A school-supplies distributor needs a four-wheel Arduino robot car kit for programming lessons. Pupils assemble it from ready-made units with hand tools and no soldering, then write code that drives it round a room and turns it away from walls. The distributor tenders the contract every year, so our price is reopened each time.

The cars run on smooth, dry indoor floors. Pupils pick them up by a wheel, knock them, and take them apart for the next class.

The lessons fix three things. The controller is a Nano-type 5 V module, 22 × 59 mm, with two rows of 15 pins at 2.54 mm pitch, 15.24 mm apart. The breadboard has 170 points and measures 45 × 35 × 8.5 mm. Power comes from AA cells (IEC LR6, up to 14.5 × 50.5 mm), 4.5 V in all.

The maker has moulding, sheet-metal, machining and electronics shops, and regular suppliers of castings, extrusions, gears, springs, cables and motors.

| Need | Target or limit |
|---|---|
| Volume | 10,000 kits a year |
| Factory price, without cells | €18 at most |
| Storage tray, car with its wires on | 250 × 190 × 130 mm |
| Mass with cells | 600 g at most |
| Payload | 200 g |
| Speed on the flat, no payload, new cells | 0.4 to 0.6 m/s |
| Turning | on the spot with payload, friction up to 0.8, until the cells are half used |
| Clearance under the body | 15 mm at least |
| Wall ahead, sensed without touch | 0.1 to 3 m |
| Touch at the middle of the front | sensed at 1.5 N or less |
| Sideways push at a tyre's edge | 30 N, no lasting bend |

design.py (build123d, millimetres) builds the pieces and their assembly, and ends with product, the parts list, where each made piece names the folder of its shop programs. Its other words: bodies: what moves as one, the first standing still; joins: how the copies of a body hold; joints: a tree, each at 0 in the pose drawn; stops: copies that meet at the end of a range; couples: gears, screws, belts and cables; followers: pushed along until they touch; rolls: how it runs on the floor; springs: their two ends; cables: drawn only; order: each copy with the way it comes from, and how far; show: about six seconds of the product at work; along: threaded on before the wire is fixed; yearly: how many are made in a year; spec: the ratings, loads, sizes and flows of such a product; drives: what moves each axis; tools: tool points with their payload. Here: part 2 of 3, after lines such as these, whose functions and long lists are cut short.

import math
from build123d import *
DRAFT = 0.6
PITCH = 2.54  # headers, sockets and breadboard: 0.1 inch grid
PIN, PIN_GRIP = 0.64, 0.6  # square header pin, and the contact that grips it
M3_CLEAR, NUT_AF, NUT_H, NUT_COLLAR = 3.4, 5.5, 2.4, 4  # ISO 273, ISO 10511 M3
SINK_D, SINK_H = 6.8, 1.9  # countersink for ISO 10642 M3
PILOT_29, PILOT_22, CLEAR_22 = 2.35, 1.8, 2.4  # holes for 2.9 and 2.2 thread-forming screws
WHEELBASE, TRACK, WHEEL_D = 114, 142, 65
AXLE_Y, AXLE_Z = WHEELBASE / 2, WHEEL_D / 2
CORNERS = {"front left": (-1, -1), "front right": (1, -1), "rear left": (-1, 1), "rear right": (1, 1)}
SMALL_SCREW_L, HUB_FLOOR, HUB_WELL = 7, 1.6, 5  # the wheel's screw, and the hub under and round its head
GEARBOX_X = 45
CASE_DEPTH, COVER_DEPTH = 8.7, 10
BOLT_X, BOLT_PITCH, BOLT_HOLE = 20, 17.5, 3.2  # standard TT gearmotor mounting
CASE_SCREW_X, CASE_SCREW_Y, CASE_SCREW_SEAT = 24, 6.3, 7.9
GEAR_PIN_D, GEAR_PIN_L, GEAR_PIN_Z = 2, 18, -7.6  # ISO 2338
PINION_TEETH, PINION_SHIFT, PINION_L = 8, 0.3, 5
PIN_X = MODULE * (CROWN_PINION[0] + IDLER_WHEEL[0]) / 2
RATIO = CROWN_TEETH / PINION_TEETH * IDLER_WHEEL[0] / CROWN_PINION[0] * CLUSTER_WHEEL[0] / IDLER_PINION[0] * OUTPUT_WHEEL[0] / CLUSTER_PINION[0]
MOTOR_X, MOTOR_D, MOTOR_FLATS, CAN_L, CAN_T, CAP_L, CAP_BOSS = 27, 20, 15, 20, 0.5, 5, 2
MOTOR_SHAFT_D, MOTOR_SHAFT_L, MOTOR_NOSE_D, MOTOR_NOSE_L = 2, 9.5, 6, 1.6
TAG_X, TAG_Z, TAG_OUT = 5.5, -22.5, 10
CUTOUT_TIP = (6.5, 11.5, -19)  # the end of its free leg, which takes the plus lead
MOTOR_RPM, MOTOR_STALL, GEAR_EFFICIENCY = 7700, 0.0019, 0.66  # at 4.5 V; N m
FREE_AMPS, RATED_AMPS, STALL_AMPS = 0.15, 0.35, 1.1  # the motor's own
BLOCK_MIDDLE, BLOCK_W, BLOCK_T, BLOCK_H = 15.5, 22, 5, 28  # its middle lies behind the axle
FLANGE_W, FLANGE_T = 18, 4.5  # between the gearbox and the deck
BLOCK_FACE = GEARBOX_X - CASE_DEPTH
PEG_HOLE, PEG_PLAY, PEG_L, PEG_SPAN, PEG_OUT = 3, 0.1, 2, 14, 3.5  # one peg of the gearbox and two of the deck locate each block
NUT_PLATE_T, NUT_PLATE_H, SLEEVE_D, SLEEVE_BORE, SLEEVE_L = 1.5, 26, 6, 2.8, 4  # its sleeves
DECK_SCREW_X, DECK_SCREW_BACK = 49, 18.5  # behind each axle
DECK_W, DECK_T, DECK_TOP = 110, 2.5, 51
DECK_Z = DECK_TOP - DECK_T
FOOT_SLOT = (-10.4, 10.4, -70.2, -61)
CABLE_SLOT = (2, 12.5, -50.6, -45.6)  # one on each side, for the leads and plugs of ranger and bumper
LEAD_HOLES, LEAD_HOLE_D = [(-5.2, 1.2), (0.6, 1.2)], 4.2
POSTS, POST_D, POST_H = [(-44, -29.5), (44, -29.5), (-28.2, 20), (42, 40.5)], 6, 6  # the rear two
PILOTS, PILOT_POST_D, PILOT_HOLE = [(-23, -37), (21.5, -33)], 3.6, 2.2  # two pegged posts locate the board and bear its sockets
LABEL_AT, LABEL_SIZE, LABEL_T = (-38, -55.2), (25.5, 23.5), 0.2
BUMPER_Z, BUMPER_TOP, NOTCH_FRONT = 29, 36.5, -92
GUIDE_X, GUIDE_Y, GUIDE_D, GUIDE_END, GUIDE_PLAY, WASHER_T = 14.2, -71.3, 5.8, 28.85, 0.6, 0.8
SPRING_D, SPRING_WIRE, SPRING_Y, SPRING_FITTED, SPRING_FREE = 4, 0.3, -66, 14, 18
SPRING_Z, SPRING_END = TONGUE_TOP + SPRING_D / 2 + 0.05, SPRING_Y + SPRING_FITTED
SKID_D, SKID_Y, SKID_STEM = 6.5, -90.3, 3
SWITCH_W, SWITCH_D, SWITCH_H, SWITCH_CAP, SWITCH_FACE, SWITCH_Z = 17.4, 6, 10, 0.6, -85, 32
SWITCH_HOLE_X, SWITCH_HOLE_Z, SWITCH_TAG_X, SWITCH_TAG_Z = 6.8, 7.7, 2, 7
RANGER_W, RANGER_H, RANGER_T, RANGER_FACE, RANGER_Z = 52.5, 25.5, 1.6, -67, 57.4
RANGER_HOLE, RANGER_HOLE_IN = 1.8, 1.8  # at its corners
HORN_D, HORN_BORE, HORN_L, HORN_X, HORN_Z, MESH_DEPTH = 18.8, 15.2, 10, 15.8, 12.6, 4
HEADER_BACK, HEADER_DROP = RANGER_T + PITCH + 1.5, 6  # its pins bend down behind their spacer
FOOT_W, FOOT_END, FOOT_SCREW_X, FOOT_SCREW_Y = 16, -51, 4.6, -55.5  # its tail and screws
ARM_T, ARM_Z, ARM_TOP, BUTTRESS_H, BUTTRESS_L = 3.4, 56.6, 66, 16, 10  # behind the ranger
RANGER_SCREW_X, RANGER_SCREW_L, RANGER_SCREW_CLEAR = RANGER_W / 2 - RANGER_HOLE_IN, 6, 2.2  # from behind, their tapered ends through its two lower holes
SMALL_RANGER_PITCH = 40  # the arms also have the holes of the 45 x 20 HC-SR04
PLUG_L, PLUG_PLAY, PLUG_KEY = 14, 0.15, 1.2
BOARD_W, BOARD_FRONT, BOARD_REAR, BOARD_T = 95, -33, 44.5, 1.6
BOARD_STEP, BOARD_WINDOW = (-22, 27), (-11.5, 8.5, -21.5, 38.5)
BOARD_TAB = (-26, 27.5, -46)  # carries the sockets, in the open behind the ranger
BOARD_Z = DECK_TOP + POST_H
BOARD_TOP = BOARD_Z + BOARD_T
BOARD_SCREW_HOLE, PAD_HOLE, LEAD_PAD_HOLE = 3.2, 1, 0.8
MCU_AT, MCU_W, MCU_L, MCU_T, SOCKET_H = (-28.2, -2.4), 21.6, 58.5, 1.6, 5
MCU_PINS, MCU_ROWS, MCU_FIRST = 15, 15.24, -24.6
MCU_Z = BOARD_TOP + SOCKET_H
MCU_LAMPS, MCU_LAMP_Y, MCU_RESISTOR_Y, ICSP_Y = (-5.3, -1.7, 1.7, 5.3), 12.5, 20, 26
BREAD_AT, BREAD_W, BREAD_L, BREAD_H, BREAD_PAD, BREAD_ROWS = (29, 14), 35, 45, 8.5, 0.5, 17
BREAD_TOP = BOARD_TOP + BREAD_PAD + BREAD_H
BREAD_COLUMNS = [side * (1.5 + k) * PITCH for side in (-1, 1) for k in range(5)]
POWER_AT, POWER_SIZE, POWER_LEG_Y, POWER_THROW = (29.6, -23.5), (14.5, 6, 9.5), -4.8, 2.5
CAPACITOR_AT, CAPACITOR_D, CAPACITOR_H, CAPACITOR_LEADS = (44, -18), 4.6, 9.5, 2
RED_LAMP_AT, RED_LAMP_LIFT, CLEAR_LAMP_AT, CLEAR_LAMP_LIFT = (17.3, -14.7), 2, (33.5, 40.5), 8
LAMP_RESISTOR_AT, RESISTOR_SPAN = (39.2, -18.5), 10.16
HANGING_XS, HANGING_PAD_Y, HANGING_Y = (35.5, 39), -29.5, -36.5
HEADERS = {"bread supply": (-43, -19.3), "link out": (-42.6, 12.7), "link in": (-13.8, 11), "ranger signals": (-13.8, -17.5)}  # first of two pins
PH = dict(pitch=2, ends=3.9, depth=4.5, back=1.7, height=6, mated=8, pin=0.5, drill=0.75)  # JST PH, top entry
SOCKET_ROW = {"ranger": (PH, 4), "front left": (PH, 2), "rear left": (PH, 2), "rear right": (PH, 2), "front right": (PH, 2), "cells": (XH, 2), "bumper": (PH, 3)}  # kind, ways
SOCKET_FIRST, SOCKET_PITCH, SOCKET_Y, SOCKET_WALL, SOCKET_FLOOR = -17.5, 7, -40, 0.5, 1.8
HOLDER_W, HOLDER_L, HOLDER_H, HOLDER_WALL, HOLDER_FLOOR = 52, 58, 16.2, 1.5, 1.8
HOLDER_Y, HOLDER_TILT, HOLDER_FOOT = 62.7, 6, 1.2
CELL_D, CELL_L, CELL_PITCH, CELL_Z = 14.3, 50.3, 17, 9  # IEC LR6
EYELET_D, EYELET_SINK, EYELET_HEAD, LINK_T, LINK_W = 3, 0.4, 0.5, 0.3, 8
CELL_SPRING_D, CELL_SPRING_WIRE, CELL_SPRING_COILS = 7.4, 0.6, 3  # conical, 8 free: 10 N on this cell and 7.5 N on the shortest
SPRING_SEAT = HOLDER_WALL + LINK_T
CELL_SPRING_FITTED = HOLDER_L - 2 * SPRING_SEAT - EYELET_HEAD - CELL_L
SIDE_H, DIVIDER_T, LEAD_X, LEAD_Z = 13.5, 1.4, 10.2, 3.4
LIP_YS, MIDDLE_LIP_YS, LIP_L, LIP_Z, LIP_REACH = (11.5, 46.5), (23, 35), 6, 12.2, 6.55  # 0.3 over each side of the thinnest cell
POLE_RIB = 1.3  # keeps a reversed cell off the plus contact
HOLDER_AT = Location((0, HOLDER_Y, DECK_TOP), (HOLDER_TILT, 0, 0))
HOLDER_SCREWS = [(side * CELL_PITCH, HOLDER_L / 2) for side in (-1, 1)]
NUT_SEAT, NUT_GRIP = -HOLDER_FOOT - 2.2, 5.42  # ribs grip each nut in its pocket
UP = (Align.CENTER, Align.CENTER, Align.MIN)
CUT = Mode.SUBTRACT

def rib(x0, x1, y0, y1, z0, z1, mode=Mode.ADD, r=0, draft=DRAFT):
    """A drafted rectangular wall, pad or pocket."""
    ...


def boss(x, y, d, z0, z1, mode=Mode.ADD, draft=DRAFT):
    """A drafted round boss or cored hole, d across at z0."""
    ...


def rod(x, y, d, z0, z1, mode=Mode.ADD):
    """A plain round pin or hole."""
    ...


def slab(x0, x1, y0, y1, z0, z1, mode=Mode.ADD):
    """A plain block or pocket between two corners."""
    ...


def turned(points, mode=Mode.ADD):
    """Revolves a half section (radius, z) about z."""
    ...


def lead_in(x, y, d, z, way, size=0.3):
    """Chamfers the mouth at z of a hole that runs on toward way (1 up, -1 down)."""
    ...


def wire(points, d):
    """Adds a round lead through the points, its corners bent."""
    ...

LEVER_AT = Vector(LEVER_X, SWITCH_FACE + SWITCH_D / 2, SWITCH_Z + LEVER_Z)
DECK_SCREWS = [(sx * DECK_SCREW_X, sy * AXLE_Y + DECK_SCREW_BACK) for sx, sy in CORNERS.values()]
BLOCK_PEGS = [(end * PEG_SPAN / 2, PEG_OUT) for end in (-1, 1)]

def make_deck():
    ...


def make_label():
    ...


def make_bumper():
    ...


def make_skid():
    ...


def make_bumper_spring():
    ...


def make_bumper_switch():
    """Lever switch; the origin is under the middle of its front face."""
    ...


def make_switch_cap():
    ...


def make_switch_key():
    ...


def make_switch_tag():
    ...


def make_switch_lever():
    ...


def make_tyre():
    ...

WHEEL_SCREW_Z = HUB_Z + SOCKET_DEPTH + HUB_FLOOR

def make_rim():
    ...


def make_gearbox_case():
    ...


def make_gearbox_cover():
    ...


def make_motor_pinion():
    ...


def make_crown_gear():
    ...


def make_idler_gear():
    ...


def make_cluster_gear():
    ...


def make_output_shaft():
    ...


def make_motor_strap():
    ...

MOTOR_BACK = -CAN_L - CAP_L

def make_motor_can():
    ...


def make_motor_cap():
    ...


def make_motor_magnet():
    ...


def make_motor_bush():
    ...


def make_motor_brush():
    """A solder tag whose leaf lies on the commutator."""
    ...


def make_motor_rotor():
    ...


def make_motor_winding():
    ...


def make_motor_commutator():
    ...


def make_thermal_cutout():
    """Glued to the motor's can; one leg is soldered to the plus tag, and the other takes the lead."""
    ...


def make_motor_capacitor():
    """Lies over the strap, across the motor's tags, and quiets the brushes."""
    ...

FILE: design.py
# ---------------------------------------------------------------- motor mounts

# The block's holes come in mirrored pairs, so that one piece serves both sides; bolts and deck screw go into its threads
BLOCK_SECTION = [(-BLOCK_T, 0), (-BLOCK_T, -BLOCK_H), (0, -BLOCK_H), (0, -FLANGE_T), (FLANGE_W, -FLANGE_T), (FLANGE_W, 0)]
BLOCK_AXLE, BLOCK_CORNER_R = AXLE_Z - DECK_Z, 0.4
BLOCK_BOLTS = [(end * (BOLT_X - BLOCK_MIDDLE), BLOCK_AXLE + side * BOLT_PITCH / 2) for side in (-1, 1) for end in (side, -side)]
BLOCK_TAPS = [(end * (DECK_SCREW_BACK - BLOCK_MIDDLE), DECK_SCREW_X - BLOCK_FACE) for end in (-1, 1)]


def block_section():
    with BuildSketch() as section:
        Polygon(*BLOCK_SECTION, align=None)
        fillet(section.vertices(), BLOCK_CORNER_R)
    return section.sketch


def make_motor_block():
    """x along the car from its middle, y outward from the face that the gearbox lies on, z up from the face under the deck."""
    with BuildPart() as block:
        extrude(Plane.YZ * block_section(), BLOCK_W / 2, both=True)
        for (x, y), d in [*[(at, 3) for at in BLOCK_TAPS], *[(at, PEG_HOLE) for at in BLOCK_PEGS]]:
            rod(x, y, d, 0, -FLANGE_T, CUT)
            lead_in(x, y, d, 0, -1)
        with Locations(Plane.XZ):
            for (x, z), d in [*[(at, 3) for at in BLOCK_BOLTS], ((0, BLOCK_AXLE), PEG_HOLE)]:
                rod(x, z, d, 0, BLOCK_T, CUT)
                lead_in(x, z, d, BLOCK_T, -1)
    return block.part


def make_nut_plate():
    """Soft and clear; its two sleeves are pushed over the ends of the bolts, which they shield and keep from creeping round."""
    front, half = BLOCK_MIDDLE - BLOCK_W / 2, NUT_PLATE_H / 2
    with BuildPart() as plate:
        rib(front - 1.3, front + BLOCK_W, -half, half, 0, -NUT_PLATE_T, r=0.8)
        rib(front - 1.3, front - 0.1, -half + 1, half - 1, 0, 1.5)
        for side in (-1, 1):
            boss(BOLT_X, side * BOLT_PITCH / 2, SLEEVE_D, -NUT_PLATE_T, -SLEEVE_L)
            boss(BOLT_X, side * BOLT_PITCH / 2, SLEEVE_BORE, 0, -SLEEVE_L, CUT, 0.5)
            lead_in(BOLT_X, side * BOLT_PITCH / 2, SLEEVE_BORE, 0, -1)
    return plate.part


# ---------------------------------------------------------------- cell holder

CELL_XS = (-CELL_PITCH, 0, CELL_PITCH)
CELL_LIPS = [(x, side, HOLDER_W / 2 - HOLDER_WALL - CELL_PITCH + 0.12 if x * side > 0 else (CELL_PITCH - DIVIDER_T) / 2 + 0.12) for x in CELL_XS for side in (-1, 1)]


def make_cell_holder():
    half, slope = HOLDER_W / 2, math.tan(math.radians(DRAFT))
    with BuildPart() as holder:
        with BuildSketch(Plane.XZ) as end_wall:
            Trapezoid(HOLDER_W, HOLDER_H, 90 - DRAFT, align=(Align.CENTER, Align.MIN))
            fillet(end_wall.vertices().group_by(Axis.Y)[-1], 4)
        extrude(amount=-HOLDER_L)
        grow = (HOLDER_H - HOLDER_FLOOR) * slope - 0.02
        rib(-half + HOLDER_WALL - 0.1, half - HOLDER_WALL + 0.1, HOLDER_WALL - grow, HOLDER_L - HOLDER_WALL + grow, HOLDER_H, HOLDER_FLOOR, CUT)
        with BuildSketch(Plane.YZ):  # lowered sides with finger scallops
            Polygon((HOLDER_WALL, HOLDER_H + 1), (HOLDER_WALL + 1.5, SIDE_H), (19, SIDE_H), (23, 7), (HOLDER_L - 23, 7), (HOLDER_L - 19, SIDE_H),
                    (HOLDER_L - HOLDER_WALL - 1.5, SIDE_H), (HOLDER_L - HOLDER_WALL, HOLDER_H + 1), align=None)
        extrude(amount=half, both=True, mode=CUT)
        for side in (-1, 1):
            x = side * CELL_PITCH / 2
            rib(x - DIVIDER_T / 2, x + DIVIDER_T / 2, 7, HOLDER_L - 7, HOLDER_FLOOR, SIDE_H)
        for x, end, way in zip(CELL_XS, (HOLDER_L, 0, HOLDER_L), (-1, 1, -1)):
            rib(x - 0.7, x + 0.7, end + way, end + way * (HOLDER_WALL + POLE_RIB), HOLDER_FLOOR, CELL_Z - LINK_W / 2 - 0.2)
        # Lips that snap over the cells, each above a window; the middle cell's are staggered, so that the dividers can give
        for x, side, wall in CELL_LIPS:
            with BuildSketch(Plane.XZ) as lip:
                Polygon(*[(x + side * reach, z) for reach, z in ((wall + 0.6, LIP_Z), (LIP_REACH, LIP_Z), (LIP_REACH, LIP_Z + 0.5), (wall, SIDE_H), (wall + 0.6, SIDE_H))][::-side], align=None)
            for y in LIP_YS if x else MIDDLE_LIP_YS:
                extrude(Pos(0, y, 0) * lip.sketch, LIP_L / 2, both=True)
                rib(x + side * (wall - 2), x + side * (wall + 0.12), y - LIP_L / 2 - 0.4, y + LIP_L / 2 + 0.4, 0, LIP_Z, CUT)
        for x, y in HOLDER_SCREWS:
            boss(x, y, 9.4, 0, -HOLDER_FOOT)
            rod(x, y, M3_CLEAR, -HOLDER_FOOT, HOLDER_FLOOR, CUT)
            boss(x, y, SINK_D, HOLDER_FLOOR, HOLDER_FLOOR - SINK_H, CUT, 45)
        with Locations(Plane.XZ):
            for x in CELL_XS:
                rod(x, CELL_Z, EYELET_D + 0.1, 1, -HOLDER_L - 1, CUT)
                rod(x, CELL_Z, 7.6, 0, -EYELET_SINK, CUT)
                rod(x, CELL_Z, 7.6, -HOLDER_L, -HOLDER_L + EYELET_SINK, CUT)
            for side in (-1, 1):
                rod(side * LEAD_X, LEAD_Z, 2.4, 1, -HOLDER_WALL - 0.5, CUT)
            slab(CELL_PITCH / 2 - 0.7, CELL_PITCH / 2 + 0.7, CELL_Z - 2, CELL_Z + 3, 0, -HOLDER_WALL - 0.2, CUT)
    return holder.part


def make_cell_link():
    with BuildPart() as link:
        with BuildSketch():
            Rectangle(CELL_PITCH, LINK_W / 2)
            with GridLocations(CELL_PITCH, 0, 2, 1):
                Circle(LINK_W / 2)
                Circle(EYELET_D / 2 + 0.05, mode=CUT)
        extrude(amount=LINK_T)
    return link.part


TAG_L, TAG_W = math.hypot(CELL_PITCH - LEAD_X, CELL_Z - LEAD_Z), 2.6
TAG_ANGLE = math.degrees(math.atan2(CELL_Z - LEAD_Z, CELL_PITCH - LEAD_X))


def make_cell_tag():
    with BuildPart() as tag:
        with BuildSketch():
            Circle(LINK_W / 2)
            SlotCenterPoint((TAG_L / 2, 0), (TAG_L, 0), TAG_W)
            Circle(EYELET_D / 2 + 0.05, mode=CUT)
        extrude(amount=LINK_T)
    return tag.part


def make_eyelet(under=0):
    """Its rolled end is a plus contact, or lies over the wire that is under it; z runs inward from the holder's outer face."""
    roll, grip = EYELET_D / 2 + CELL_SPRING_WIRE + 0.15, SPRING_SEAT + under
    with BuildPart() as eyelet:
        turned([(1.1, 0.3), (1.5, -0.2), (2.6, -0.2), (3.2, EYELET_SINK), (EYELET_D / 2, EYELET_SINK), (EYELET_D / 2, grip),
                (roll, grip), (roll, grip + EYELET_HEAD - 0.1), (roll - 0.1, grip + EYELET_HEAD), (1.1, grip + EYELET_HEAD)])
    return eyelet.part


def make_spring_eyelet():
    return make_eyelet(CELL_SPRING_WIRE)


def make_cell_spring():
    """Conical; its small end coil lies flat under the eyelet's roll."""
    r = CELL_SPRING_WIRE / 2
    small, first, large = EYELET_D / 2 + r + 0.05, EYELET_D / 2 + 4 * r + 0.1, CELL_SPRING_D / 2 - r
    rings = 2 * CELL_SPRING_COILS + 1
    with BuildPart() as spring:
        with BuildSketch(Plane.XZ):
            with Locations(((small + first) / 2, r)):
                SlotCenterToCenter(first - small, CELL_SPRING_WIRE)
            with Locations(*[(first + (large - first) * k / rings, r + (CELL_SPRING_FITTED - CELL_SPRING_WIRE + 0.2) * k / rings) for k in range(1, rings + 1)]):
                Circle(r)
        revolve(axis=Axis.Z)
    return spring.part


def make_cell():
    with BuildPart() as cell:
        rod(0, 0, CELL_D, 0, CELL_L - 1.2)
        fillet(cell.edges().filter_by(GeomType.CIRCLE), 0.45)
        rod(0, 0, 5.1, 0, CELL_L)
    return cell.part


# ---------------------------------------------------------------- carrier board and its parts

def pair(at, pitch, along_y=False):
    return [(at[0], at[1] + k * pitch / 2) if along_y else (at[0] + k * pitch / 2, at[1]) for k in (-1, 1)]


def ways(kind, count):
    """The pins of a socket, along its own x."""
    return [(k - (count - 1) / 2) * kind["pitch"] for k in range(count)]


SOCKET_XS = {name: SOCKET_FIRST + k * SOCKET_PITCH for k, name in enumerate(SOCKET_ROW)}
MCU_FIELD = [(side * MCU_ROWS / 2, MCU_FIRST + k * PITCH) for side in (-1, 1) for k in range(MCU_PINS)]
PADS = {  # through-hole pads: drill, places
    "controller": (PAD_HOLE, [(MCU_AT[0] + x, MCU_AT[1] + y) for x, y in MCU_FIELD]),
    **{name: (PAD_HOLE, [(x, y), (x, y + PITCH)]) for name, (x, y) in HEADERS.items()},
    "power switch": (PAD_HOLE, [(POWER_AT[0] + k * PITCH, POWER_AT[1] + POWER_LEG_Y) for k in (-1, 0, 1)]),
    "capacitor": (LEAD_PAD_HOLE, pair(CAPACITOR_AT, CAPACITOR_LEADS, True)),
    "red lamp": (LEAD_PAD_HOLE, pair(RED_LAMP_AT, PITCH)),
    "clear lamp": (LEAD_PAD_HOLE, pair(CLEAR_LAMP_AT, PITCH)),
    "lamp resistor": (LEAD_PAD_HOLE, pair(LAMP_RESISTOR_AT, RESISTOR_SPAN, True)),
    **{name: (kind["drill"], [(SOCKET_XS[name], SOCKET_Y - way) for way in ways(kind, count)]) for name, (kind, count) in SOCKET_ROW.items()},
}


def board_outline():
    half, (step_x, step_y), (x0, x1, y0, y1) = BOARD_W / 2, BOARD_STEP, BOARD_WINDOW
    left, right, front = BOARD_TAB
    with BuildSketch() as plan:
        Polygon((-half, BOARD_FRONT), (left, BOARD_FRONT), (left, front), (right, front), (right, BOARD_FRONT),
                (half, BOARD_FRONT), (half, BOARD_REAR), (step_x, BOARD_REAR), (step_x, step_y), (-half, step_y), align=None)
        fillet(plan.vertices(), 2)
        with Locations(((x0 + x1) / 2, (y0 + y1) / 2)):
            RectangleRounded(x1 - x0, y1 - y0, 2, mode=CUT)
    return plan.sketch


def make_carrier_board():
    with BuildPart() as board:
        with BuildSketch():
            add(board_outline())
            with Locations(*POSTS):
                Circle(BOARD_SCREW_HOLE / 2, mode=CUT)
            with Locations(*PILOTS):
                Circle(PILOT_HOLE / 2, mode=CUT)
            for drill, places in PADS.values():
                with Locations(*places):
                    Circle(drill / 2, mode=CUT)
        extrude(amount=BOARD_T, dir=(0, 0, 1))
    return board.part


LEG = -BOARD_T - 1  # where clipped leads end


def make_controller_socket():
    with BuildPart() as socket:
        Box(PITCH, MCU_PINS * PITCH, SOCKET_H, align=UP)
        with GridLocations(0, PITCH, 1, MCU_PINS):
            slab(-0.3, 0.3, -0.2, 0.2, LEG, 0)
            slab(-PIN / 2, PIN / 2, -PIN_GRIP / 2, PIN_GRIP / 2, 0.6, SOCKET_H, CUT)
    return socket.part


def make_controller_board():
    with BuildPart() as board:
        with BuildSketch():
            RectangleRounded(MCU_W, MCU_L, 0.8)
            with Locations(*MCU_FIELD):
                Rectangle(PIN, PIN, mode=CUT)
            with GridLocations(MCU_W - 2.2, PITCH, 2, 20):
                Circle(0.45, mode=CUT)
            with GridLocations(MCU_W - 3, MCU_L - 3, 2, 2):
                Circle(0.8, mode=CUT)
        extrude(amount=MCU_T)
    return board.part


def make_controller_pin():
    with BuildPart() as pin:
        slab(-PIN / 2, PIN / 2, -PIN / 2, PIN / 2, -4, MCU_T)
        boss(0, 0, 1.7, MCU_T, MCU_T + 0.7, draft=35)
    return pin.part


def make_processor():
    """TQFP-32."""
    with BuildPart() as chip:
        rib(-3.6, 3.6, -3.6, 3.6, 0, 1.2, draft=8)
    return chip.part


def make_processor_leads():
    """The eight leads of one side."""
    with BuildPart() as leads:
        slab(3.6, 3.8, -3, 3, 0, 0.6)
        with GridLocations(0, 0.8, 1, 8):
            slab(3.7, 4.9, -0.2, 0.2, 0, 0.3)
    return leads.part


def make_usb_shell():
    """USB mini-B receptacle, mouth 6.9 x 3.1, toward -y."""
    with BuildPart() as shell:
        with BuildSketch(Plane.XZ):
            Polygon((-3.2, 0), (3.2, 0), (3.9, 1.6), (3.9, 3.9), (-3.9, 3.9), (-3.9, 1.6), align=None)
        extrude(amount=-9.6)
        with BuildSketch(Plane.XZ):
            Polygon((-2.9, 0.4), (2.9, 0.4), (3.45, 1.7), (3.45, 3.5), (-3.45, 3.5), (-3.45, 1.7), align=None)
        extrude(amount=-9.2, mode=CUT)
        for x in (-2.8, -1.2, 1.2, 2.8):
            slab(x - 0.2, x + 0.2, 2, 5.5, 3, 4, CUT)
        for y in (1.5, 7):
            slab(-5.4, 5.4, y, y + 2, 0, 0.3)
    return shell.part


def make_usb_tongue():
    with BuildPart() as tongue:
        slab(-2.9, 2.9, 6, 9.2, 0.4, 3.5)
        slab(-2.6, 2.6, 0.8, 6, 1.7, 3)
    return tongue.part


def make_reset_button():
    with BuildPart() as button:
        rib(-2.8, 2.8, -2, 2, 0, 1.6, r=0.4)
        rib(-1.5, 1.5, -0.8, 0.8, 1.6, 2.2, r=0.3)
    return button.part


def make_chip_part():
    """A 1206 lamp or capacitor."""
    with BuildPart() as part:
        rib(-0.9, 0.9, -1.8, 1.8, 0, 1, draft=8)
    return part.part


def make_chip_resistor():
    """0805."""
    with BuildPart() as part:
        rib(-0.6, 0.6, -1, 1, 0, 0.6, draft=8)
    return part.part


def make_icsp_base():
    with BuildPart() as base:
        with BuildSketch():
            with GridLocations(PITCH, 0, 3, 1):
                RectangleRounded(PITCH + 0.3, 2 * PITCH, 0.7)
            with GridLocations(PITCH, PITCH, 3, 2):
                Rectangle(PIN, PIN, mode=CUT)
        extrude(amount=2.8)
    return base.part


def make_icsp_pin():
    with BuildPart() as pin:
        Box(PIN, PIN, 8.8, align=UP)
    return pin.part


def make_breadboard():
    with BuildPart() as board:
        rib(-BREAD_W / 2, BREAD_W / 2, -BREAD_L / 2, BREAD_L / 2, 0, BREAD_H, r=0.8)
        rib(-1.6, 1.6, -14, 14, BREAD_H, BREAD_H - 3, CUT)
        for end in (-1, 1):
            rod(0, end * 17.3, 3.6, BREAD_H, 2, CUT)
            rod(0, end * 17.3, 2, 2, 0, CUT)
        with GridLocations(7 * PITCH, PITCH, 2, BREAD_ROWS):
            slab(-6.1, 6.1, -0.7, 0.7, -1, BREAD_H - 1.5, CUT)
        with Locations(*[(x, 0) for x in BREAD_COLUMNS]), GridLocations(0, PITCH, 1, BREAD_ROWS):
            slab(-0.6, 0.6, -0.6, 0.6, BREAD_H - 2, BREAD_H + 1, CUT)
    return board.part


def make_breadboard_clip():
    """Five-way contact"""
    with BuildPart() as clip:
        slab(-6.1, 6.1, -0.7, 0.7, 0, BREAD_H - 1.5)
        slab(-7, 7, -0.5, 0.5, 0.2, BREAD_H, CUT)
        for side in (-1, 1):  # the jaws stand closer than a pin is thick
            slab(-6.1, 6.1, side * 0.2, side * 0.5, BREAD_H - 3.3, BREAD_H - 2.1)
    return clip.part


def make_breadboard_pad():
    with BuildPart() as pad:
        Box(BREAD_W - 0.6, BREAD_L - 0.6, BREAD_PAD, align=UP)
    return pad.part


def make_power_switch():
    w, d, h = POWER_SIZE
    with BuildPart() as body:
        Box(w, d, h, align=UP)
        for side in (-1, 1):
            slab(side * w / 2, side * (w / 2 - 0.8), 0.5, d / 2, h, h + 1.5)
            rod(side * 5.4, -1.2, 1.3, h, h + 0.7)
            rod(side * 5.4, 1.2, 1.3, h, h + 0.7)
        slab(-2.2 - POWER_THROW, 2.2, -1.25, 1.25, h - 4, h, CUT)
        slab(-2.2 - POWER_THROW, 2.2, -2.05, 2.05, h - 4, h - 1.45, CUT)
    return body.part


def make_power_knob():
    h = POWER_SIZE[2]
    with BuildPart() as knob:
        slab(-2.2, 2.2, -1.2, 1.2, h - 3.95, h + 4)
        fillet(knob.faces().sort_by(Axis.Z)[-1].edges(), 0.3)
        slab(-2.2, 2.2, -2, 2, h - 3.95, h - 1.5)
    return knob.part


def make_power_leg():
    with BuildPart() as leg:
        wire([(0, -POWER_SIZE[1] / 2, 1.4), (0, POWER_LEG_Y, 1.4), (0, POWER_LEG_Y, LEG)], 0.7)
    return leg.part


def make_capacitor():
    r, h = CAPACITOR_D / 2, CAPACITOR_H
    with BuildPart() as capacitor:
        turned([(0, 0), (r - 0.3, 0), (r, 0.3), (r, 1.2), (r - 0.3, 1.7), (r, 2.2), (r, h - 0.3), (r - 0.3, h), (r - 0.7, h), (r - 0.7, h - 0.2), (0, h - 0.2)])
        with PolarLocations(0, 2, 45, 180):  # the scored vent
            slab(0.9 - r, r - 0.9, -0.1, 0.1, h - 0.35, h, CUT)
        for x, y in pair((0, 0), CAPACITOR_LEADS, True):
            rod(x, y, 0.6, LEG, 0)
    return capacitor.part


def lamp(lift):
    with BuildPart() as led:
        rod(0, 0, 3.4, lift, lift + 8)
        fillet(led.edges().sort_by(Axis.Z)[-1], 1.6)
        rod(0, 0, 4.2, lift, lift + 1.2)
        for x, y in pair((0, 0), PITCH):
            rod(x, y, 0.6, LEG, lift)
    return led.part


def resistor_body():
    turned([(0, -3.1), (0.7, -3.1), (1.15, -2.6), (1.15, -1.6), (0.95, -1.2), (0.95, 1.2), (1.15, 1.6), (1.15, 2.6), (0.7, 3.1), (0, 3.1)])


def make_lamp_resistor():
    half = RESISTOR_SPAN / 2
    with BuildPart() as resistor:
        wire([(0, -half, LEG), (0, -half, 1.15), (0, half, 1.15), (0, half, LEG)], 0.6)
        with Locations(Location((0, 0, 1.15), (90, 0, 0))):
            resistor_body()
    return resistor.part


def make_bumper_resistor():
    """Hangs over the board's edge, one lead soldered on top. The other turns back at the deck to a pad underneath"""
    reach, low, under = HANGING_Y - HANGING_PAD_Y, DECK_TOP - BOARD_TOP + 0.5, -BOARD_T - 0.3
    with BuildPart() as resistor:
        wire([(0, y, z) for y, z in ((1.5, 0.3), (-1.5, 0.3), (-3.5, 2), (reach, 2), (reach, low), (reach + 2.2, low), (-1.5, under), (1.5, under))], 0.6)
        with Locations((0, reach, -2.2)):
            resistor_body()
    return resistor.part


def make_header_pin():
    with BuildPart() as pin:
        slab(-PIN / 2, PIN / 2, -PIN / 2, PIN / 2, LEG, 8)
    return pin.part


def make_jumper_plug():
    with BuildPart() as plug:
        Box(PITCH - 0.04, PITCH - 0.04, PLUG_L, align=UP)
        slab(-PIN / 2, PIN / 2, -PIN_GRIP / 2, PIN_GRIP / 2, 0, PLUG_L, CUT)
        slab(-0.9, 0.9, -0.9, 0.9, PLUG_L - 3, PLUG_L, CUT)
    return plug.part


def make_jumper_pin():
    with BuildPart() as pin:
        slab(-PIN / 2, PIN / 2, -PIN / 2, PIN / 2, -4.5, PLUG_L - 3)
    return pin.part


def socket_plan(kind, count):
    """Half the length, and the two long faces."""
    return ways(kind, count)[-1] + kind["ends"] / 2, kind["back"] - kind["depth"], kind["back"]


def make_socket(kind, count):
    """A shrouded top-entry header, keyed by a slot in one wall."""
    (half, y0, y1), wall, pin = socket_plan(kind, count), SOCKET_WALL, kind["pin"] / 2
    with BuildPart() as socket:
        slab(-half, half, y0, y1, 0, kind["height"])
        slab(wall - half, half - wall, y0 + wall, y1 - wall, SOCKET_FLOOR, kind["height"], CUT)
        slab(-0.7, 0.7, y0, 0, SOCKET_FLOOR, kind["height"], CUT)
        for x in ways(kind, count):
            slab(x - pin, x + pin, -pin, pin, -3.4, 0)
    return socket.part


def make_plug(kind, count):
    (half, y0, y1), wall = socket_plan(kind, count), SOCKET_WALL
    with BuildPart() as plug:
        slab(wall - half - 0.02, half - wall + 0.02, y0 + wall, y1 - wall, SOCKET_FLOOR + 0.1, kind["height"])
        slab(-0.6, 0.6, y0, 0, SOCKET_FLOOR + 0.1, kind["height"])
        slab(0.05 - half, half - 0.05, y0, y1, kind["height"], kind["mated"])
        for x in ways(kind, count):
            slab(x - 0.75, x + 0.75, -0.9, 0.9, kind["mated"] - 1, kind["mated"], CUT)
    return plug.part


# ---------------------------------------------------------------- ultrasonic ranger; z runs forward from the board's face, y up

RANGER_PIN_XS = [(k - 1.5) * PITCH for k in range(4)]


def make_ranger_board():
    with BuildPart() as board:
        with BuildSketch():
            with Locations((0, RANGER_H / 2)):
                Rectangle(RANGER_W, RANGER_H)
                with GridLocations(2 * RANGER_SCREW_X, RANGER_H - 2 * RANGER_HOLE_IN, 2, 2):
                    Circle(RANGER_HOLE / 2, mode=CUT)
            with Locations(*[(x, PITCH / 2) for x in RANGER_PIN_XS]):
                Rectangle(PIN, PIN, mode=CUT)
        extrude(amount=-RANGER_T)
    return board.part


def make_horn():
    r, bore = HORN_D / 2, HORN_BORE / 2
    with BuildPart() as horn:
        turned([(0, 0), (r, 0), (r, HORN_L - 0.5), (r - 0.5, HORN_L), (bore + 0.3, HORN_L), (bore, HORN_L - 0.3), (bore, 0.8), (0, 0.8)])
    return horn.part


def make_horn_liner():
    """Black sleeve with the piezo element's cone at its bottom."""
    r = HORN_BORE / 2
    with BuildPart() as liner:
        turned([(0, 0.8), (r, 0.8), (r, HORN_L - 0.5), (r - 0.3, HORN_L - 0.5), (r - 0.3, 2), (1, 2), (3.8, 4.6), (3.5, 4.8), (0, 2.6)])
    return liner.part


def make_horn_mesh():
    with BuildPart() as mesh:
        with BuildSketch(Plane.XY.offset(HORN_L - MESH_DEPTH)):
            Circle(HORN_BORE / 2 - 0.3)
        extrude(amount=0.3)
        with Locations(*[at for at in GridLocations(1.1, 1.1, 13, 13) if at.position.length < HORN_BORE / 2 - 0.9]):
            slab(-0.35, 0.35, -0.35, 0.35, 0, HORN_L, CUT)
    return mesh.part


def make_crystal():
    """HC-49S."""
    with BuildPart() as crystal:
        with BuildSketch():
            SlotOverall(12, 4.8)
        extrude(amount=0.6)
        with BuildSketch():
            SlotOverall(10.8, 3.8)
        extrude(amount=3.5)
        fillet(crystal.faces().sort_by(Axis.Z)[-1].edges(), 0.5)
    return crystal.part


def make_ranger_chip():
    """SO-14 on the back"""
    with BuildPart() as chip:
        rib(-2, 2, -4.3, 4.3, -RANGER_T, -RANGER_T - 1.6, draft=8)
    return chip.part


def make_ranger_pin():
    half = PIN / 2
    with BuildPart() as pin:
        slab(-half, half, -half, half, -HEADER_BACK, 0)
        slab(-half, half, -PITCH / 2 - HEADER_DROP, half, -HEADER_BACK - half, -HEADER_BACK + half)
        boss(0, 0, 1.7, 0, 0.7, draft=35)
    return pin.part


def make_ranger_header():
    """The spacer of the right-angle header"""
    with BuildPart() as spacer:
        slab(-2 * PITCH, 2 * PITCH, 0, PITCH, -RANGER_T, -RANGER_T - PITCH)
        with Locations(*[(x, PITCH / 2) for x in RANGER_PIN_XS]):
            slab(-PIN / 2, PIN / 2, -PIN / 2, PIN / 2, 0, -HEADER_BACK, CUT)
    return spacer.part


def make_ranger_plug():
    """Pushed on from below, through the foot; a rib on its back lets it in one way round only."""
    with BuildPart() as plug:
        with Locations((0, 0, -HEADER_BACK)):
            slab(-2 * PITCH, 2 * PITCH, -PLUG_L, 0, -PITCH / 2, PITCH / 2)
            slab(-PLUG_KEY / 2, PLUG_KEY / 2, -PLUG_L, 0, 0, -PITCH / 2 - PLUG_KEY)
            for x in RANGER_PIN_XS:
                slab(x - PIN / 2, x + PIN / 2, -HEADER_DROP, 0, -PIN_GRIP / 2, PIN_GRIP / 2, CUT)
                slab(x - 0.9, x + 0.9, -PLUG_L, 3 - PLUG_L, -0.9, 0.9, CUT)
    return plug.part


ARM_HOLES = [(side * x, RANGER_Z + RANGER_HOLE_IN) for side in (-1, 1) for x in (SMALL_RANGER_PITCH / 2, RANGER_SCREW_X)]

def make_ranger_foot():
    half, front, wall = FOOT_W / 2, FOOT_SLOT[2], 1.5
    back, pins = RANGER_FACE + RANGER_T, RANGER_FACE + HEADER_BACK
    span, room = 2 * PITCH + PLUG_PLAY, PITCH / 2 + PLUG_PLAY
    with BuildPart() as foot:
        rib(-half, half, front, FOOT_END, ARM_Z, RANGER_Z, r=0.8)
        fillet(foot.faces().sort_by(Axis.Z)[-1].edges(), 0.5)
        rib(-half, half, front, FOOT_END, ARM_Z, DECK_TOP, r=0.8)
        rib(-half + 0.1, half - 0.1, front + 0.1, FOOT_SLOT[3] - 0.1, DECK_TOP, DECK_Z + 0.1, r=0.8)
        rib(-half + wall, half - wall, front + wall, pins - room - wall, DECK_Z, RANGER_Z - wall, CUT, r=0.5)
        rib(-half + wall, half - wall, pins + room + PLUG_KEY + 1, FOOT_END - wall, DECK_TOP, RANGER_Z - wall, CUT, r=0.5)
        for side in (-1, 1):
            boss(side * FOOT_SCREW_X, FOOT_SCREW_Y, 4.8, RANGER_Z - wall, DECK_TOP)
            boss(side * FOOT_SCREW_X, FOOT_SCREW_Y, PILOT_22, DECK_TOP, RANGER_Z - 1, CUT, 0.5)

        # The ranger stands on the foot, its header between two buttresses, and is screwed to two arms
        for side in (-1, 1):
            rib(side * (span + 0.1), side * (RANGER_SCREW_X + 2), back, back + ARM_T, ARM_Z, ARM_TOP)
            rib(side * (span + 0.1), side * (half - 0.6), back, back + BUTTRESS_L, RANGER_Z, RANGER_Z + BUTTRESS_H)
        with BuildSketch(Plane.YZ):
            Polygon((back + 2, RANGER_Z + BUTTRESS_H), (back + BUTTRESS_L, RANGER_Z + 2), (back + BUTTRESS_L, RANGER_Z + BUTTRESS_H), align=None)
        extrude(amount=half, both=True, mode=CUT)
        with Locations(Plane.XZ):
            for x, z in ARM_HOLES:
                rod(x, z, RANGER_SCREW_CLEAR, -back + 1, -back - ARM_T - 1, CUT)

        # Keyed way for its plug
        rib(-span - 0.1, span + 0.1, pins - room - 0.1, pins + room + 0.1, DECK_Z, RANGER_Z, CUT)
        rib(-PLUG_KEY / 2 - 0.25, PLUG_KEY / 2 + 0.25, pins, pins + room + PLUG_KEY + 0.1, DECK_Z, RANGER_Z, CUT)
        rib(-span - 0.6, span + 0.6, pins - room - 0.6, pins + room + 0.6, DECK_Z, DECK_Z + 0.7, CUT, draft=40)
    return foot.part


# ---------------------------------------------------------------- standard parts

def cross_recess(top, size):
    for plane in (Plane.XZ, Plane.YZ):
        with BuildSketch(plane) as wing:
            Polygon((-size / 2, top + 0.1), (-size / 8, top - size / 2), (size / 8, top - size / 2), (size / 2, top + 0.1), align=None)
        extrude(wing.sketch, size / 9, both=True, mode=CUT)


def pan_screw(d, length, head_d, head_h, point=0):
    """ISO 7045, or a thread-forming screw if it has a point."""
    tip = [(0, -length), (0.1 * d, -length), (d / 2, point - length)] if point else [(0, -length), (0.38 * d, -length), (d / 2, 0.12 * d - length)]
    with BuildPart() as screw:
        rod(0, 0, head_d, 0, head_h)
        fillet(screw.edges().sort_by(Axis.Z)[-1], 0.55 * head_h)
        turned([*tip, (d / 2, 0), (0, 0)])
        cross_recess(head_h, d)
    return screw.part


def countersunk_screw(length):
    """ISO 10642 M3."""
    with BuildPart() as screw:
        turned([(0, -length), (1.2, -length), (1.5, 0.3 - length), (1.5, -1.86), (3.36, 0), (0, 0)])
        with BuildSketch():
            RegularPolygon(1, 6, major_radius=False)
        extrude(amount=-1.2, mode=CUT)
    return screw.part


def make_nut():
    """ISO 10511 M3, with its nylon collar."""
    with BuildPart() as nut:
        with BuildSketch():
            RegularPolygon(NUT_AF / 2, 6, major_radius=False, rotation=30)
        extrude(amount=NUT_H)
        turned([(1.5, 0), (2.7, 0), (3.3, 0.4), (3.3, NUT_H - 0.4), (2.7, NUT_H), (1.5, NUT_H)], Mode.INTERSECT)
        turned([(1.5, NUT_H), (2.6, NUT_H), (2.2, NUT_COLLAR), (1.5, NUT_COLLAR)])
    return nut.part


def ring(outer, bore, z0, z1):
    with BuildPart() as part:
        rod(0, 0, outer, z0, z1)
        rod(0, 0, bore, z0, z1, CUT)
    return part.part


def make_gear_pin():
    r = GEAR_PIN_D / 2
    with BuildPart() as pin:
        turned([(0, 0), (r - 0.2, 0), (r, 0.2), (r, GEAR_PIN_L - 0.2), (r - 0.2, GEAR_PIN_L), (0, GEAR_PIN_L)])
    return pin.part


# ---------------------------------------------------------------- places

FLIP = Rot(180, 0, 0)
DRIVES = [Plane((sx * GEARBOX_X, sy * AXLE_Y, AXLE_Z), (0, 1, 0), (sx, 0, 0)).location for sx, sy in CORNERS.values()]  # each motor lies behind its axle
MOTORS = [drive * Plane((MOTOR_X, 0, 0), (0, 1, 0), (-1, 0, 0)).location for drive in DRIVES]
RIMS = [drive * Pos(0, 0, TRACK / 2 - GEARBOX_X) for drive in DRIVES]
TYRES = [Plane((sx * TRACK / 2, sy * AXLE_Y, AXLE_Z), (0, -1, 0), (-1, 0, 0)).location for sx, sy in CORNERS.values()]
BLOCKS = [Location((sx * BLOCK_FACE, sy * AXLE_Y + BLOCK_MIDDLE, DECK_Z), (0, 0, -90 * sx)) for sx, sy in CORNERS.values()]
NUT_PLATE_Z = -CASE_DEPTH - BLOCK_T
SWITCH_AT = Pos(0, SWITCH_FACE, SWITCH_Z)
RANGER_AT = Location((0, RANGER_FACE, RANGER_Z), (90, 0, 0))
MCU = Pos(*MCU_AT, MCU_Z)
MCU_TOP = MCU * Pos(0, 0, MCU_T)
BREAD = Pos(*BREAD_AT, BOARD_TOP + BREAD_PAD)
on_board = lambda at: Pos(*at, BOARD_TOP)
bread_hole = lambda column, row: (BREAD_AT[0] + BREAD_COLUMNS[column], BREAD_AT[1] + row * PITCH, BREAD_TOP)
JUMPER_ENDS = [*[(x, y, BOARD_TOP) for name in HEADERS for x, y in PADS[name][1]],
               bread_hole(3, 1), bread_hole(4, 2), bread_hole(9, 2), bread_hole(8, 2), bread_hole(8, 1), bread_hole(7, 1)]
BOARD_ENDS, BREAD_ENDS = JUMPER_ENDS[:2 * len(HEADERS)], JUMPER_ENDS[2 * len(HEADERS):]
SOCKET_AT = {name: Location((x, SOCKET_Y, BOARD_TOP), (0, 0, -90)) for name, x in SOCKET_XS.items()}
front_wall = lambda x, depth=0: HOLDER_AT * Location((x, depth, CELL_Z), (-90, 0, 0))
rear_wall = lambda x, depth=0: HOLDER_AT * Location((x, HOLDER_L - depth, CELL_Z), (90, 0, 0))
CELL_MINUS_ENDS = [(front_wall, -CELL_PITCH), (rear_wall, 0), (front_wall, CELL_PITCH)]
CELL_PLUS_ENDS = [(rear_wall, -CELL_PITCH), (front_wall, 0), (rear_wall, CELL_PITCH)]

if __name__ == "__main__":
    case, cover, strap, gear_pin = make_gearbox_case(), make_gearbox_cover(), make_motor_strap(), make_gear_pin()
    pinion, crown, idler, cluster, shaft = make_motor_pinion(), make_crown_gear(), make_idler_gear(), make_cluster_gear(), make_output_shaft()
    can, cap, magnet, bush, brush = make_motor_can(), make_motor_cap(), make_motor_magnet(), make_motor_bush(), make_motor_brush()
    rotor, winding, commutator, suppressor, cutout = make_motor_rotor(), make_motor_winding(), make_motor_commutator(), make_motor_capacitor(), make_thermal_cutout()
    rim, tyre, block, nut_plate = make_rim(), make_tyre(), make_motor_block(), make_nut_plate()
    link, tag, eyelet, spring_eyelet, cell_spring, cell = make_cell_link(), make_cell_tag(), make_eyelet(), make_spring_eyelet(), make_cell_spring(), make_cell()
    socket, mcu_pin, leads, chip_part, icsp_pin = make_controller_socket(), make_controller_pin(), make_processor_leads(), make_chip_part(), make_icsp_pin()
    clip, power_leg, hanging, switch_tag, chip_resistor = make_breadboard_clip(), make_power_leg(), make_bumper_resistor(), make_switch_tag(), make_chip_resistor()
    plug, plug_pin, header_pin, lead_socket, lead_plug = make_jumper_plug(), make_jumper_pin(), make_header_pin(), make_socket(PH, 2), make_plug(PH, 2)
    horn, liner, mesh, ranger_chip, ranger_pin = make_horn(), make_horn_liner(), make_horn_mesh(), make_ranger_chip(), make_ranger_pin()
    long_screw, deck_screw, post_screw = pan_screw(3, 30, 5.6, 2.4), pan_screw(3, 6, 5.6, 2.4), pan_screw(2.9, 8, 5.5, 2.4, 2.3)
    small_screw, case_screw = [pan_screw(2.2, length, 4.2, 1.8, 1.76) for length in (SMALL_SCREW_L, 13)]
    ranger_screw, countersunk, nut, washer = pan_screw(2, RANGER_SCREW_L, 4, 1.6), countersunk_screw(10), make_nut(), ring(9, 3.2, 0, WASHER_T)
    usb_at, chip_at = MCU_TOP * Pos(0, -MCU_L / 2 - 0.8), MCU_TOP * Location((0, -8.5, 0), (0, 0, 45))
    horns = [RANGER_AT * Pos(side * HORN_X, HORN_Z) for side in (-1, 1)]

    assembly = Compound(children=[
        Location() * make_deck(),  # Deck-1
        Pos(*LABEL_AT, DECK_TOP) * make_label(),  # Label-1
        *[Pos(x, y, DECK_TOP) * deck_screw for x, y in DECK_SCREWS],  # Deck screw
        *[at * block for at in BLOCKS],  # Motor block
        *[at * Pos(0, 0, NUT_PLATE_Z) * nut_plate for at in DRIVES],  # Nut plate
        *[at * Pos(BOLT_X, s * BOLT_PITCH / 2, COVER_DEPTH) * long_screw for at in DRIVES for s in (-1, 1)],  # Motor bolt
        *[at * case for at in DRIVES],  # Gearbox case
        *[at * cover for at in DRIVES],  # Gearbox cover
        *[at * Pos(CASE_SCREW_X, s * CASE_SCREW_Y, CASE_SCREW_SEAT) * case_screw for at in DRIVES for s in (-1, 1)],  # Case screw
        *[at * Pos(PIN_X, 0, GEAR_PIN_Z) * gear_pin for at in DRIVES],  # Gear pin
        *[at * Pos(PIN_X, 0, 0) * crown for at in DRIVES],  # Crown gear
        *[at * idler for at in DRIVES],  # Idler gear
        *[at * Pos(PIN_X, 0, 0) * cluster for at in DRIVES],  # Cluster gear
        *[at * shaft for at in DRIVES],  # Output shaft
        *[at * strap for at in DRIVES],  # Motor strap
        *[at * Pos(0, 0, MOTOR_SHAFT_L - PINION_L) * pinion for at in MOTORS],  # Motor pinion
        *[at * can for at in MOTORS],  # Motor can
        *[at * cap for at in MOTORS],  # Motor end cap
        *[at * Rot(0, 0, turn) * magnet for at in MOTORS for turn in (0, 180)],  # Motor magnet
        *[at * Pos(0, 0, z) * bush for at in MOTORS for z in (-CAN_T, MOTOR_BACK - 0.7)],  # Motor bush
        *[at * Location((0, 0, TAG_Z), (0, turn, 0)) * Pos(0, 0, -TAG_Z) * brush for at in MOTORS for turn in (0, 180)],  # Motor brush
        *[at * rotor for at in MOTORS],  # Motor rotor
        *[at * Rot(0, 0, turn) * winding for at in MOTORS for turn in (0, 120, 240)],  # Motor winding
        *[at * commutator for at in MOTORS],  # Motor commutator
        *[at * suppressor for at in MOTORS],  # Motor capacitor
        *[at * cutout for at in MOTORS],  # Thermal cutout
        *[at * rim for at in RIMS],  # Rim
        *[at * Pos(0, 0, WHEEL_SCREW_Z) * small_screw for at in RIMS],  # Wheel screw
        *[at * tyre for at in TYRES],  # Tyre
        Location() * make_bumper(),  # Bumper-1
        Pos(0, SKID_Y, BUMPER_Z) * make_skid(),  # Skid-1
        Location((0, SPRING_Y, SPRING_Z), (-90, 0, 0)) * make_bumper_spring(),  # Bumper spring-1
        *[Pos(s * GUIDE_X, GUIDE_Y, GUIDE_END) * FLIP * washer for s in (-1, 1)],  # Guide washer
        *[Pos(s * GUIDE_X, GUIDE_Y, GUIDE_END - WASHER_T) * FLIP * post_screw for s in (-1, 1)],  # Guide screw
        SWITCH_AT * make_bumper_switch(),  # Bumper switch-1
        SWITCH_AT * make_switch_cap(),  # Switch cap-1
        SWITCH_AT * make_switch_key(),  # Switch key-1
        *[SWITCH_AT * Pos(s * SWITCH_TAG_X, SWITCH_D, SWITCH_TAG_Z) * switch_tag for s in (-1, 1)],  # Switch tag
        Pos(LEVER_AT) * make_switch_lever(),  # Switch lever-1
        *[SWITCH_AT * Location((s * SWITCH_HOLE_X, SWITCH_D + 1.93, SWITCH_HOLE_Z), (-90, 0, 0)) * small_screw for s in (-1, 1)],  # Switch screw
        HOLDER_AT * make_cell_holder(),  # Cell holder-1
        *[HOLDER_AT * Pos(x, y, HOLDER_FLOOR - 0.04) * countersunk for x, y in HOLDER_SCREWS],  # Holder screw
        *[HOLDER_AT * Pos(x, y, NUT_SEAT) * FLIP * nut for x, y in HOLDER_SCREWS],  # Holder nut
        *[at * link for at in (front_wall(CELL_PITCH / 2, HOLDER_WALL), rear_wall(-CELL_PITCH / 2, HOLDER_WALL))],  # Cell link
        front_wall(-CELL_PITCH, HOLDER_WALL) * Rot(0, 0, TAG_ANGLE) * tag,  # Cell tag-1
        rear_wall(CELL_PITCH, HOLDER_WALL) * Rot(0, 0, 180 + TAG_ANGLE) * tag,  # Cell tag-2
        *[wall(x) * eyelet for wall, x in CELL_PLUS_ENDS],  # Eyelet
        *[wall(x) * spring_eyelet for wall, x in CELL_MINUS_ENDS],  # Spring eyelet
        *[wall(x, SPRING_SEAT) * cell_spring for wall, x in CELL_MINUS_ENDS],  # Cell spring
        *[wall(x, SPRING_SEAT + CELL_SPRING_FITTED) * cell for wall, x in CELL_MINUS_ENDS],  # Cell
        Pos(0, 0, BOARD_Z) * make_carrier_board(),  # Carrier board-1
        *[on_board(at) * post_screw for at in POSTS],  # Board screw
        *[on_board((MCU_AT[0] + s * MCU_ROWS / 2, MCU_AT[1] + MCU_FIRST + (MCU_PINS - 1) * PITCH / 2)) * socket for s in (-1, 1)],  # Controller socket
        MCU * make_controller_board(),  # Controller-1
        *[MCU * Pos(x, y) * mcu_pin for x, y in MCU_FIELD],  # Controller pin
        chip_at * make_processor(),  # Processor-1
        *[chip_at * Rot(0, 0, 90 * k) * leads for k in range(4)],  # Processor leads
        usb_at * make_usb_shell(),  # USB shell-1
        usb_at * make_usb_tongue(),  # USB tongue-1
        MCU_TOP * Pos(0, 1.5) * make_reset_button(),  # Reset button-1
        *[MCU_TOP * Location((s * 5, -1.5, 0), (0, 0, s * 45)) * chip_part for s in (-1, 1)],  # Controller capacitor
        MCU_TOP * Pos(MCU_LAMPS[0], MCU_LAMP_Y) * chip_part,  # Green indicator-1
        *[MCU_TOP * Pos(x, MCU_LAMP_Y) * chip_part for x in MCU_LAMPS[1:]],  # Red indicator
        *[MCU_TOP * Pos(k * PITCH, MCU_RESISTOR_Y) * chip_resistor for k in (-1, 0, 1)],  # Controller resistor
        MCU_TOP * Pos(0, ICSP_Y) * make_icsp_base(),  # ICSP header-1
        *[MCU_TOP * Pos(0, ICSP_Y) * at * icsp_pin for at in GridLocations(PITCH, PITCH, 3, 2)],  # ICSP pin
        on_board(BREAD_AT) * make_breadboard_pad(),  # Breadboard pad-1
        BREAD * make_breadboard(),  # Breadboard-1
        *[BREAD * at * clip for at in GridLocations(7 * PITCH, PITCH, 2, BREAD_ROWS)],  # Breadboard clip
        on_board(POWER_AT) * make_power_switch(),  # Power switch-1
        on_board(POWER_AT) * make_power_knob(),  # Power knob-1
        *[on_board(POWER_AT) * Pos(k * PITCH, 0) * power_leg for k in (-1, 0, 1)],  # Power switch leg
        on_board(CAPACITOR_AT) * make_capacitor(),  # Capacitor-1
        on_board(RED_LAMP_AT) * lamp(RED_LAMP_LIFT),  # Red lamp-1
        on_board(CLEAR_LAMP_AT) * lamp(CLEAR_LAMP_LIFT),  # Clear lamp-1
        on_board(LAMP_RESISTOR_AT) * make_lamp_resistor(),  # Lamp resistor-1
        *[on_board((x, HANGING_PAD_Y)) * hanging for x in HANGING_XS],  # Bumper resistor
        *[Pos(*at) * header_pin for at in BOARD_ENDS],  # Header pin
        *[Pos(*at) * plug for at in BOARD_ENDS],  # Jumper socket
        *[Pos(*at) * plug for at in BREAD_ENDS],  # Jumper plug
        *[Pos(*at) * plug_pin for at in BREAD_ENDS],  # Jumper pin
        *[SOCKET_AT[name] * lead_socket for name in CORNERS],  # Lead socket
        *[SOCKET_AT[name] * lead_plug for name in CORNERS],  # Lead plug
        SOCKET_AT["cells"] * make_socket(*SOCKET_ROW["cells"]),  # Cell socket-1
        SOCKET_AT["cells"] * make_plug(*SOCKET_ROW["cells"]),  # Cell plug-1
        SOCKET_AT["bumper"] * make_socket(*SOCKET_ROW["bumper"]),  # Bumper socket-1
        SOCKET_AT["bumper"] * make_plug(*SOCKET_ROW["bumper"]),  # Bumper plug-1
        SOCKET_AT["ranger"] * make_socket(*SOCKET_ROW["ranger"]),  # Supply socket-1
        SOCKET_AT["ranger"] * make_plug(*SOCKET_ROW["ranger"]),  # Supply plug-1
        Location() * make_ranger_foot(),  # Ranger foot-1
        *[Pos(s * FOOT_SCREW_X, FOOT_SCREW_Y, DECK_Z) * FLIP * small_screw for s in (-1, 1)],  # Foot screw
        *[RANGER_AT * Pos(s * RANGER_SCREW_X, RANGER_HOLE_IN, -RANGER_T - ARM_T + 0.04) * FLIP * ranger_screw for s in (-1, 1)],  # Ranger screw
        RANGER_AT * make_ranger_plug(),  # Ranger plug-1
        RANGER_AT * make_ranger_board(),  # Ranger-1
        *[at * horn for at in horns],  # Transducer
        *[at * liner for at in horns],  # Transducer cone
        *[at * mesh for at in horns],  # Transducer mesh
        RANGER_AT * Pos(0, RANGER_H - 3.3) * make_crystal(),  # Crystal-1
        *[RANGER_AT * Pos(x, HORN_Z + 2) * ranger_chip for x in (-HORN_X, 0, HORN_X)],  # Ranger chip
        RANGER_AT * make_ranger_header(),  # Ranger header-1
        *[RANGER_AT * Pos(x, PITCH / 2) * ranger_pin for x in RANGER_PIN_XS],  # Ranger pin
    ])


# ---------------------------------------------------------------- product

YELLOW, BLACK, WHITE = "#f6c40e plastic", "#1b1b1d plastic", "#f1efe8 plastic"
MOTOR = "brushed DC motor, size 130, knurled shaft, 3 to 6 V, 0.15 A unloaded, 1.1 A stalled"
CONTROLLER = "Nano-type controller module, 5 V 16 MHz 8-bit, mini-B USB"
RANGER = "ultrasonic ranging module, 5 V 15 mA, 40 kHz, 2 to 400 cm"
BREADBOARD = "mini breadboard, 170 points, self-adhesive"
LEVER_SWITCH = "lever microswitch, 1 A 30 V, 0.25 N"
SLIDE_SWITCH = "slide switch, 3 A 30 V"
HOLDER = "cell holder, 3 x AA, open, with riveted conical springs and leads"
JUMPER = "jumper wire plug, 1 way, male"


def made(name, material, finish, **more):
    return {name: {"folder": name.lower().replace(" ", "_"), "material": material, "finish": finish, **more}}


def bought(name, what, material, finish, grams, **more):
    return {name: {"bought": what, "material": material, "finish": finish, "grams": grams, **more}}


def copies(name, count, of=1):
    """The names of the of-th set of count copies."""
    return [f"{name}-{(of - 1) * count + k + 1}" for k in range(count)]


def put(names, way=None, travel=40, **more):
    step = {"put": [names] if isinstance(names, str) else names, **more}
    return {**step, "from": [round(v, 4) for v in way], "travel": travel} if way else step


def turn(at, vector):
    """A direction of a placed piece, in the product's frame."""
    return list((at * Pos(*vector)).position - at.position)


def spot(at, point):
    return list((at * Pos(*point)).position)


def lead(colour, d, first, last, *points, body="frame"):
    """A wire through the points, leaving along first and arriving along last; its first point is on body."""
    points = [Vector(*p) for p in points]
    ways = [Vector(*first), *[(b - a).normalized() + (c - b).normalized() for a, b, c in zip(points, points[1:], points[2:])], Vector(*last)]
    return {"d": d, "finish": f"{colour} plastic", "through": [["frame" if k else body, list(p), list(w.normalized())] for k, (p, w) in enumerate(zip(points, ways))]}


RED, DARK, LEMON, GREEN = "#d9302c", "#1c1c1c", "#f2d116", "#12a086"
ABOVE, BELOW, AHEAD, BEHIND = (0, 0, 1), (0, 0, -1), (0, -1, 0), (0, 1, 0)
JUMPER_D, LEAD_D, ARCH_R = 1.5, 1.2, 4.6
SLOT_Y = (CABLE_SLOT[2] + CABLE_SLOT[3]) / 2


def jumper(colour, start, end, *arch):
    """From one jumper plug to another."""
    tops = [[(x, y, z + PLUG_L + rise) for rise in (-3, 0)] for x, y, z in (JUMPER_ENDS[start], JUMPER_ENDS[end])]
    return lead(colour, JUMPER_D, ABOVE, BELOW, *tops[0], *arch, *tops[1][::-1])


def from_ranger(way):
    """Out of the bottom of the ranger's plug."""
    return [spot(RANGER_AT, (RANGER_PIN_XS[way], depth - PLUG_L, -HEADER_BACK)) for depth in (3, 0)]


def ranger_jumper(colour, start, way, slot_x, *arch):
    """From the breadboard, down through a slot of the deck and up into the ranger's plug."""
    (x, y, z), (inside, mouth) = JUMPER_ENDS[start], from_ranger(way)
    r = (SLOT_Y - mouth[1]) / 2
    dip = [(slot_x + (mouth[0] - slot_x) * share, SLOT_Y - r + r * math.cos(angle), mouth[2] - r * math.sin(angle)) for share, angle in ((0, 0), (0.1, 0.8), (0.3, 1.6), (0.8, 2.4))]
    return lead(colour, JUMPER_D, ABOVE, ABOVE, (x, y, z + PLUG_L - 3), (x, y, z + PLUG_L), *arch, (slot_x, SLOT_Y, 55), *dip, mouth, inside)


def into_plug(name, way, lean=0, toward=1):
    """Over an arch and down into a plug of the socket row; the arch stands behind it (toward 1) or in front (-1), and leans aside."""
    (x, y), top = PADS[name][1][way], BOARD_TOP + SOCKET_ROW[name][0]["mated"]
    return [(x + lean * k, y + toward * ARCH_R * (1 - math.cos(angle)), top + ARCH_R * math.sin(angle)) for k, angle in ((1, 2.5), (1, 1.6), (0.4, 0.8), (0, 0))] + [(x, y, top - 1)]


def motor_leads(k, plus, *loop):
    """A pair from the motor's minus tag and the cut-out on its plus tag, up through the deck and round to its plug, the plus side to way 1 on all four; loop: x, y, z and the heading in plan."""
    name, (sx, sy) = list(CORNERS.items())[k]
    hole_x, hole_y = LEAD_HOLES[sx > 0]
    pair_of = []
    for way, side, colour in ((0, 1, plus), (1, -1, DARK)):
        tag = spot(MOTORS[k], CUTOUT_TIP if side > 0 else (side * TAG_X, TAG_OUT, TAG_Z))
        x, y, high = hole_x + side * 0.66, hole_y + sy * 0.66, tag[2] > AXLE_Z
        if sy < 0:
            under = [(x + sx * 17, (tag[1] + y) / 2, tag[2] + (0.5 if high else 2.5)), (x + sx * (3 if high else 3.5), y - 0.3, 41 if high else 37.5)]
        else:
            under = [(sx * 26, tag[1] - 2, tag[2] + (0.5 if high else 3)), (sx * 17 + side * 0.7, tag[1] - 16, 41 if high else 38.5), (sx * 13 + side * 0.7, AXLE_Y, 42), (x + sx * 2, 20, 42), (x, y + 3.5, 43.2)]
        over = [(px + side * 0.7 * math.sin(math.radians(a)), py - side * 0.7 * math.cos(math.radians(a)), pz) for px, py, pz, a in loop]
        pair_of.append(lead(colour, LEAD_D, (-sx, 0, 0), BELOW, tag, *under, (x, y, DECK_Z - 1), (x, y, DECK_TOP), *over, *into_plug(name, way, -side * 0.7)))
    return pair_of


def wheel_torque(amps):
    """N m at a wheel for a motor current."""
    return round(MOTOR_STALL * RATIO * GEAR_EFFICIENCY * (amps - FREE_AMPS) / (STALL_AMPS - FREE_AMPS), 3)
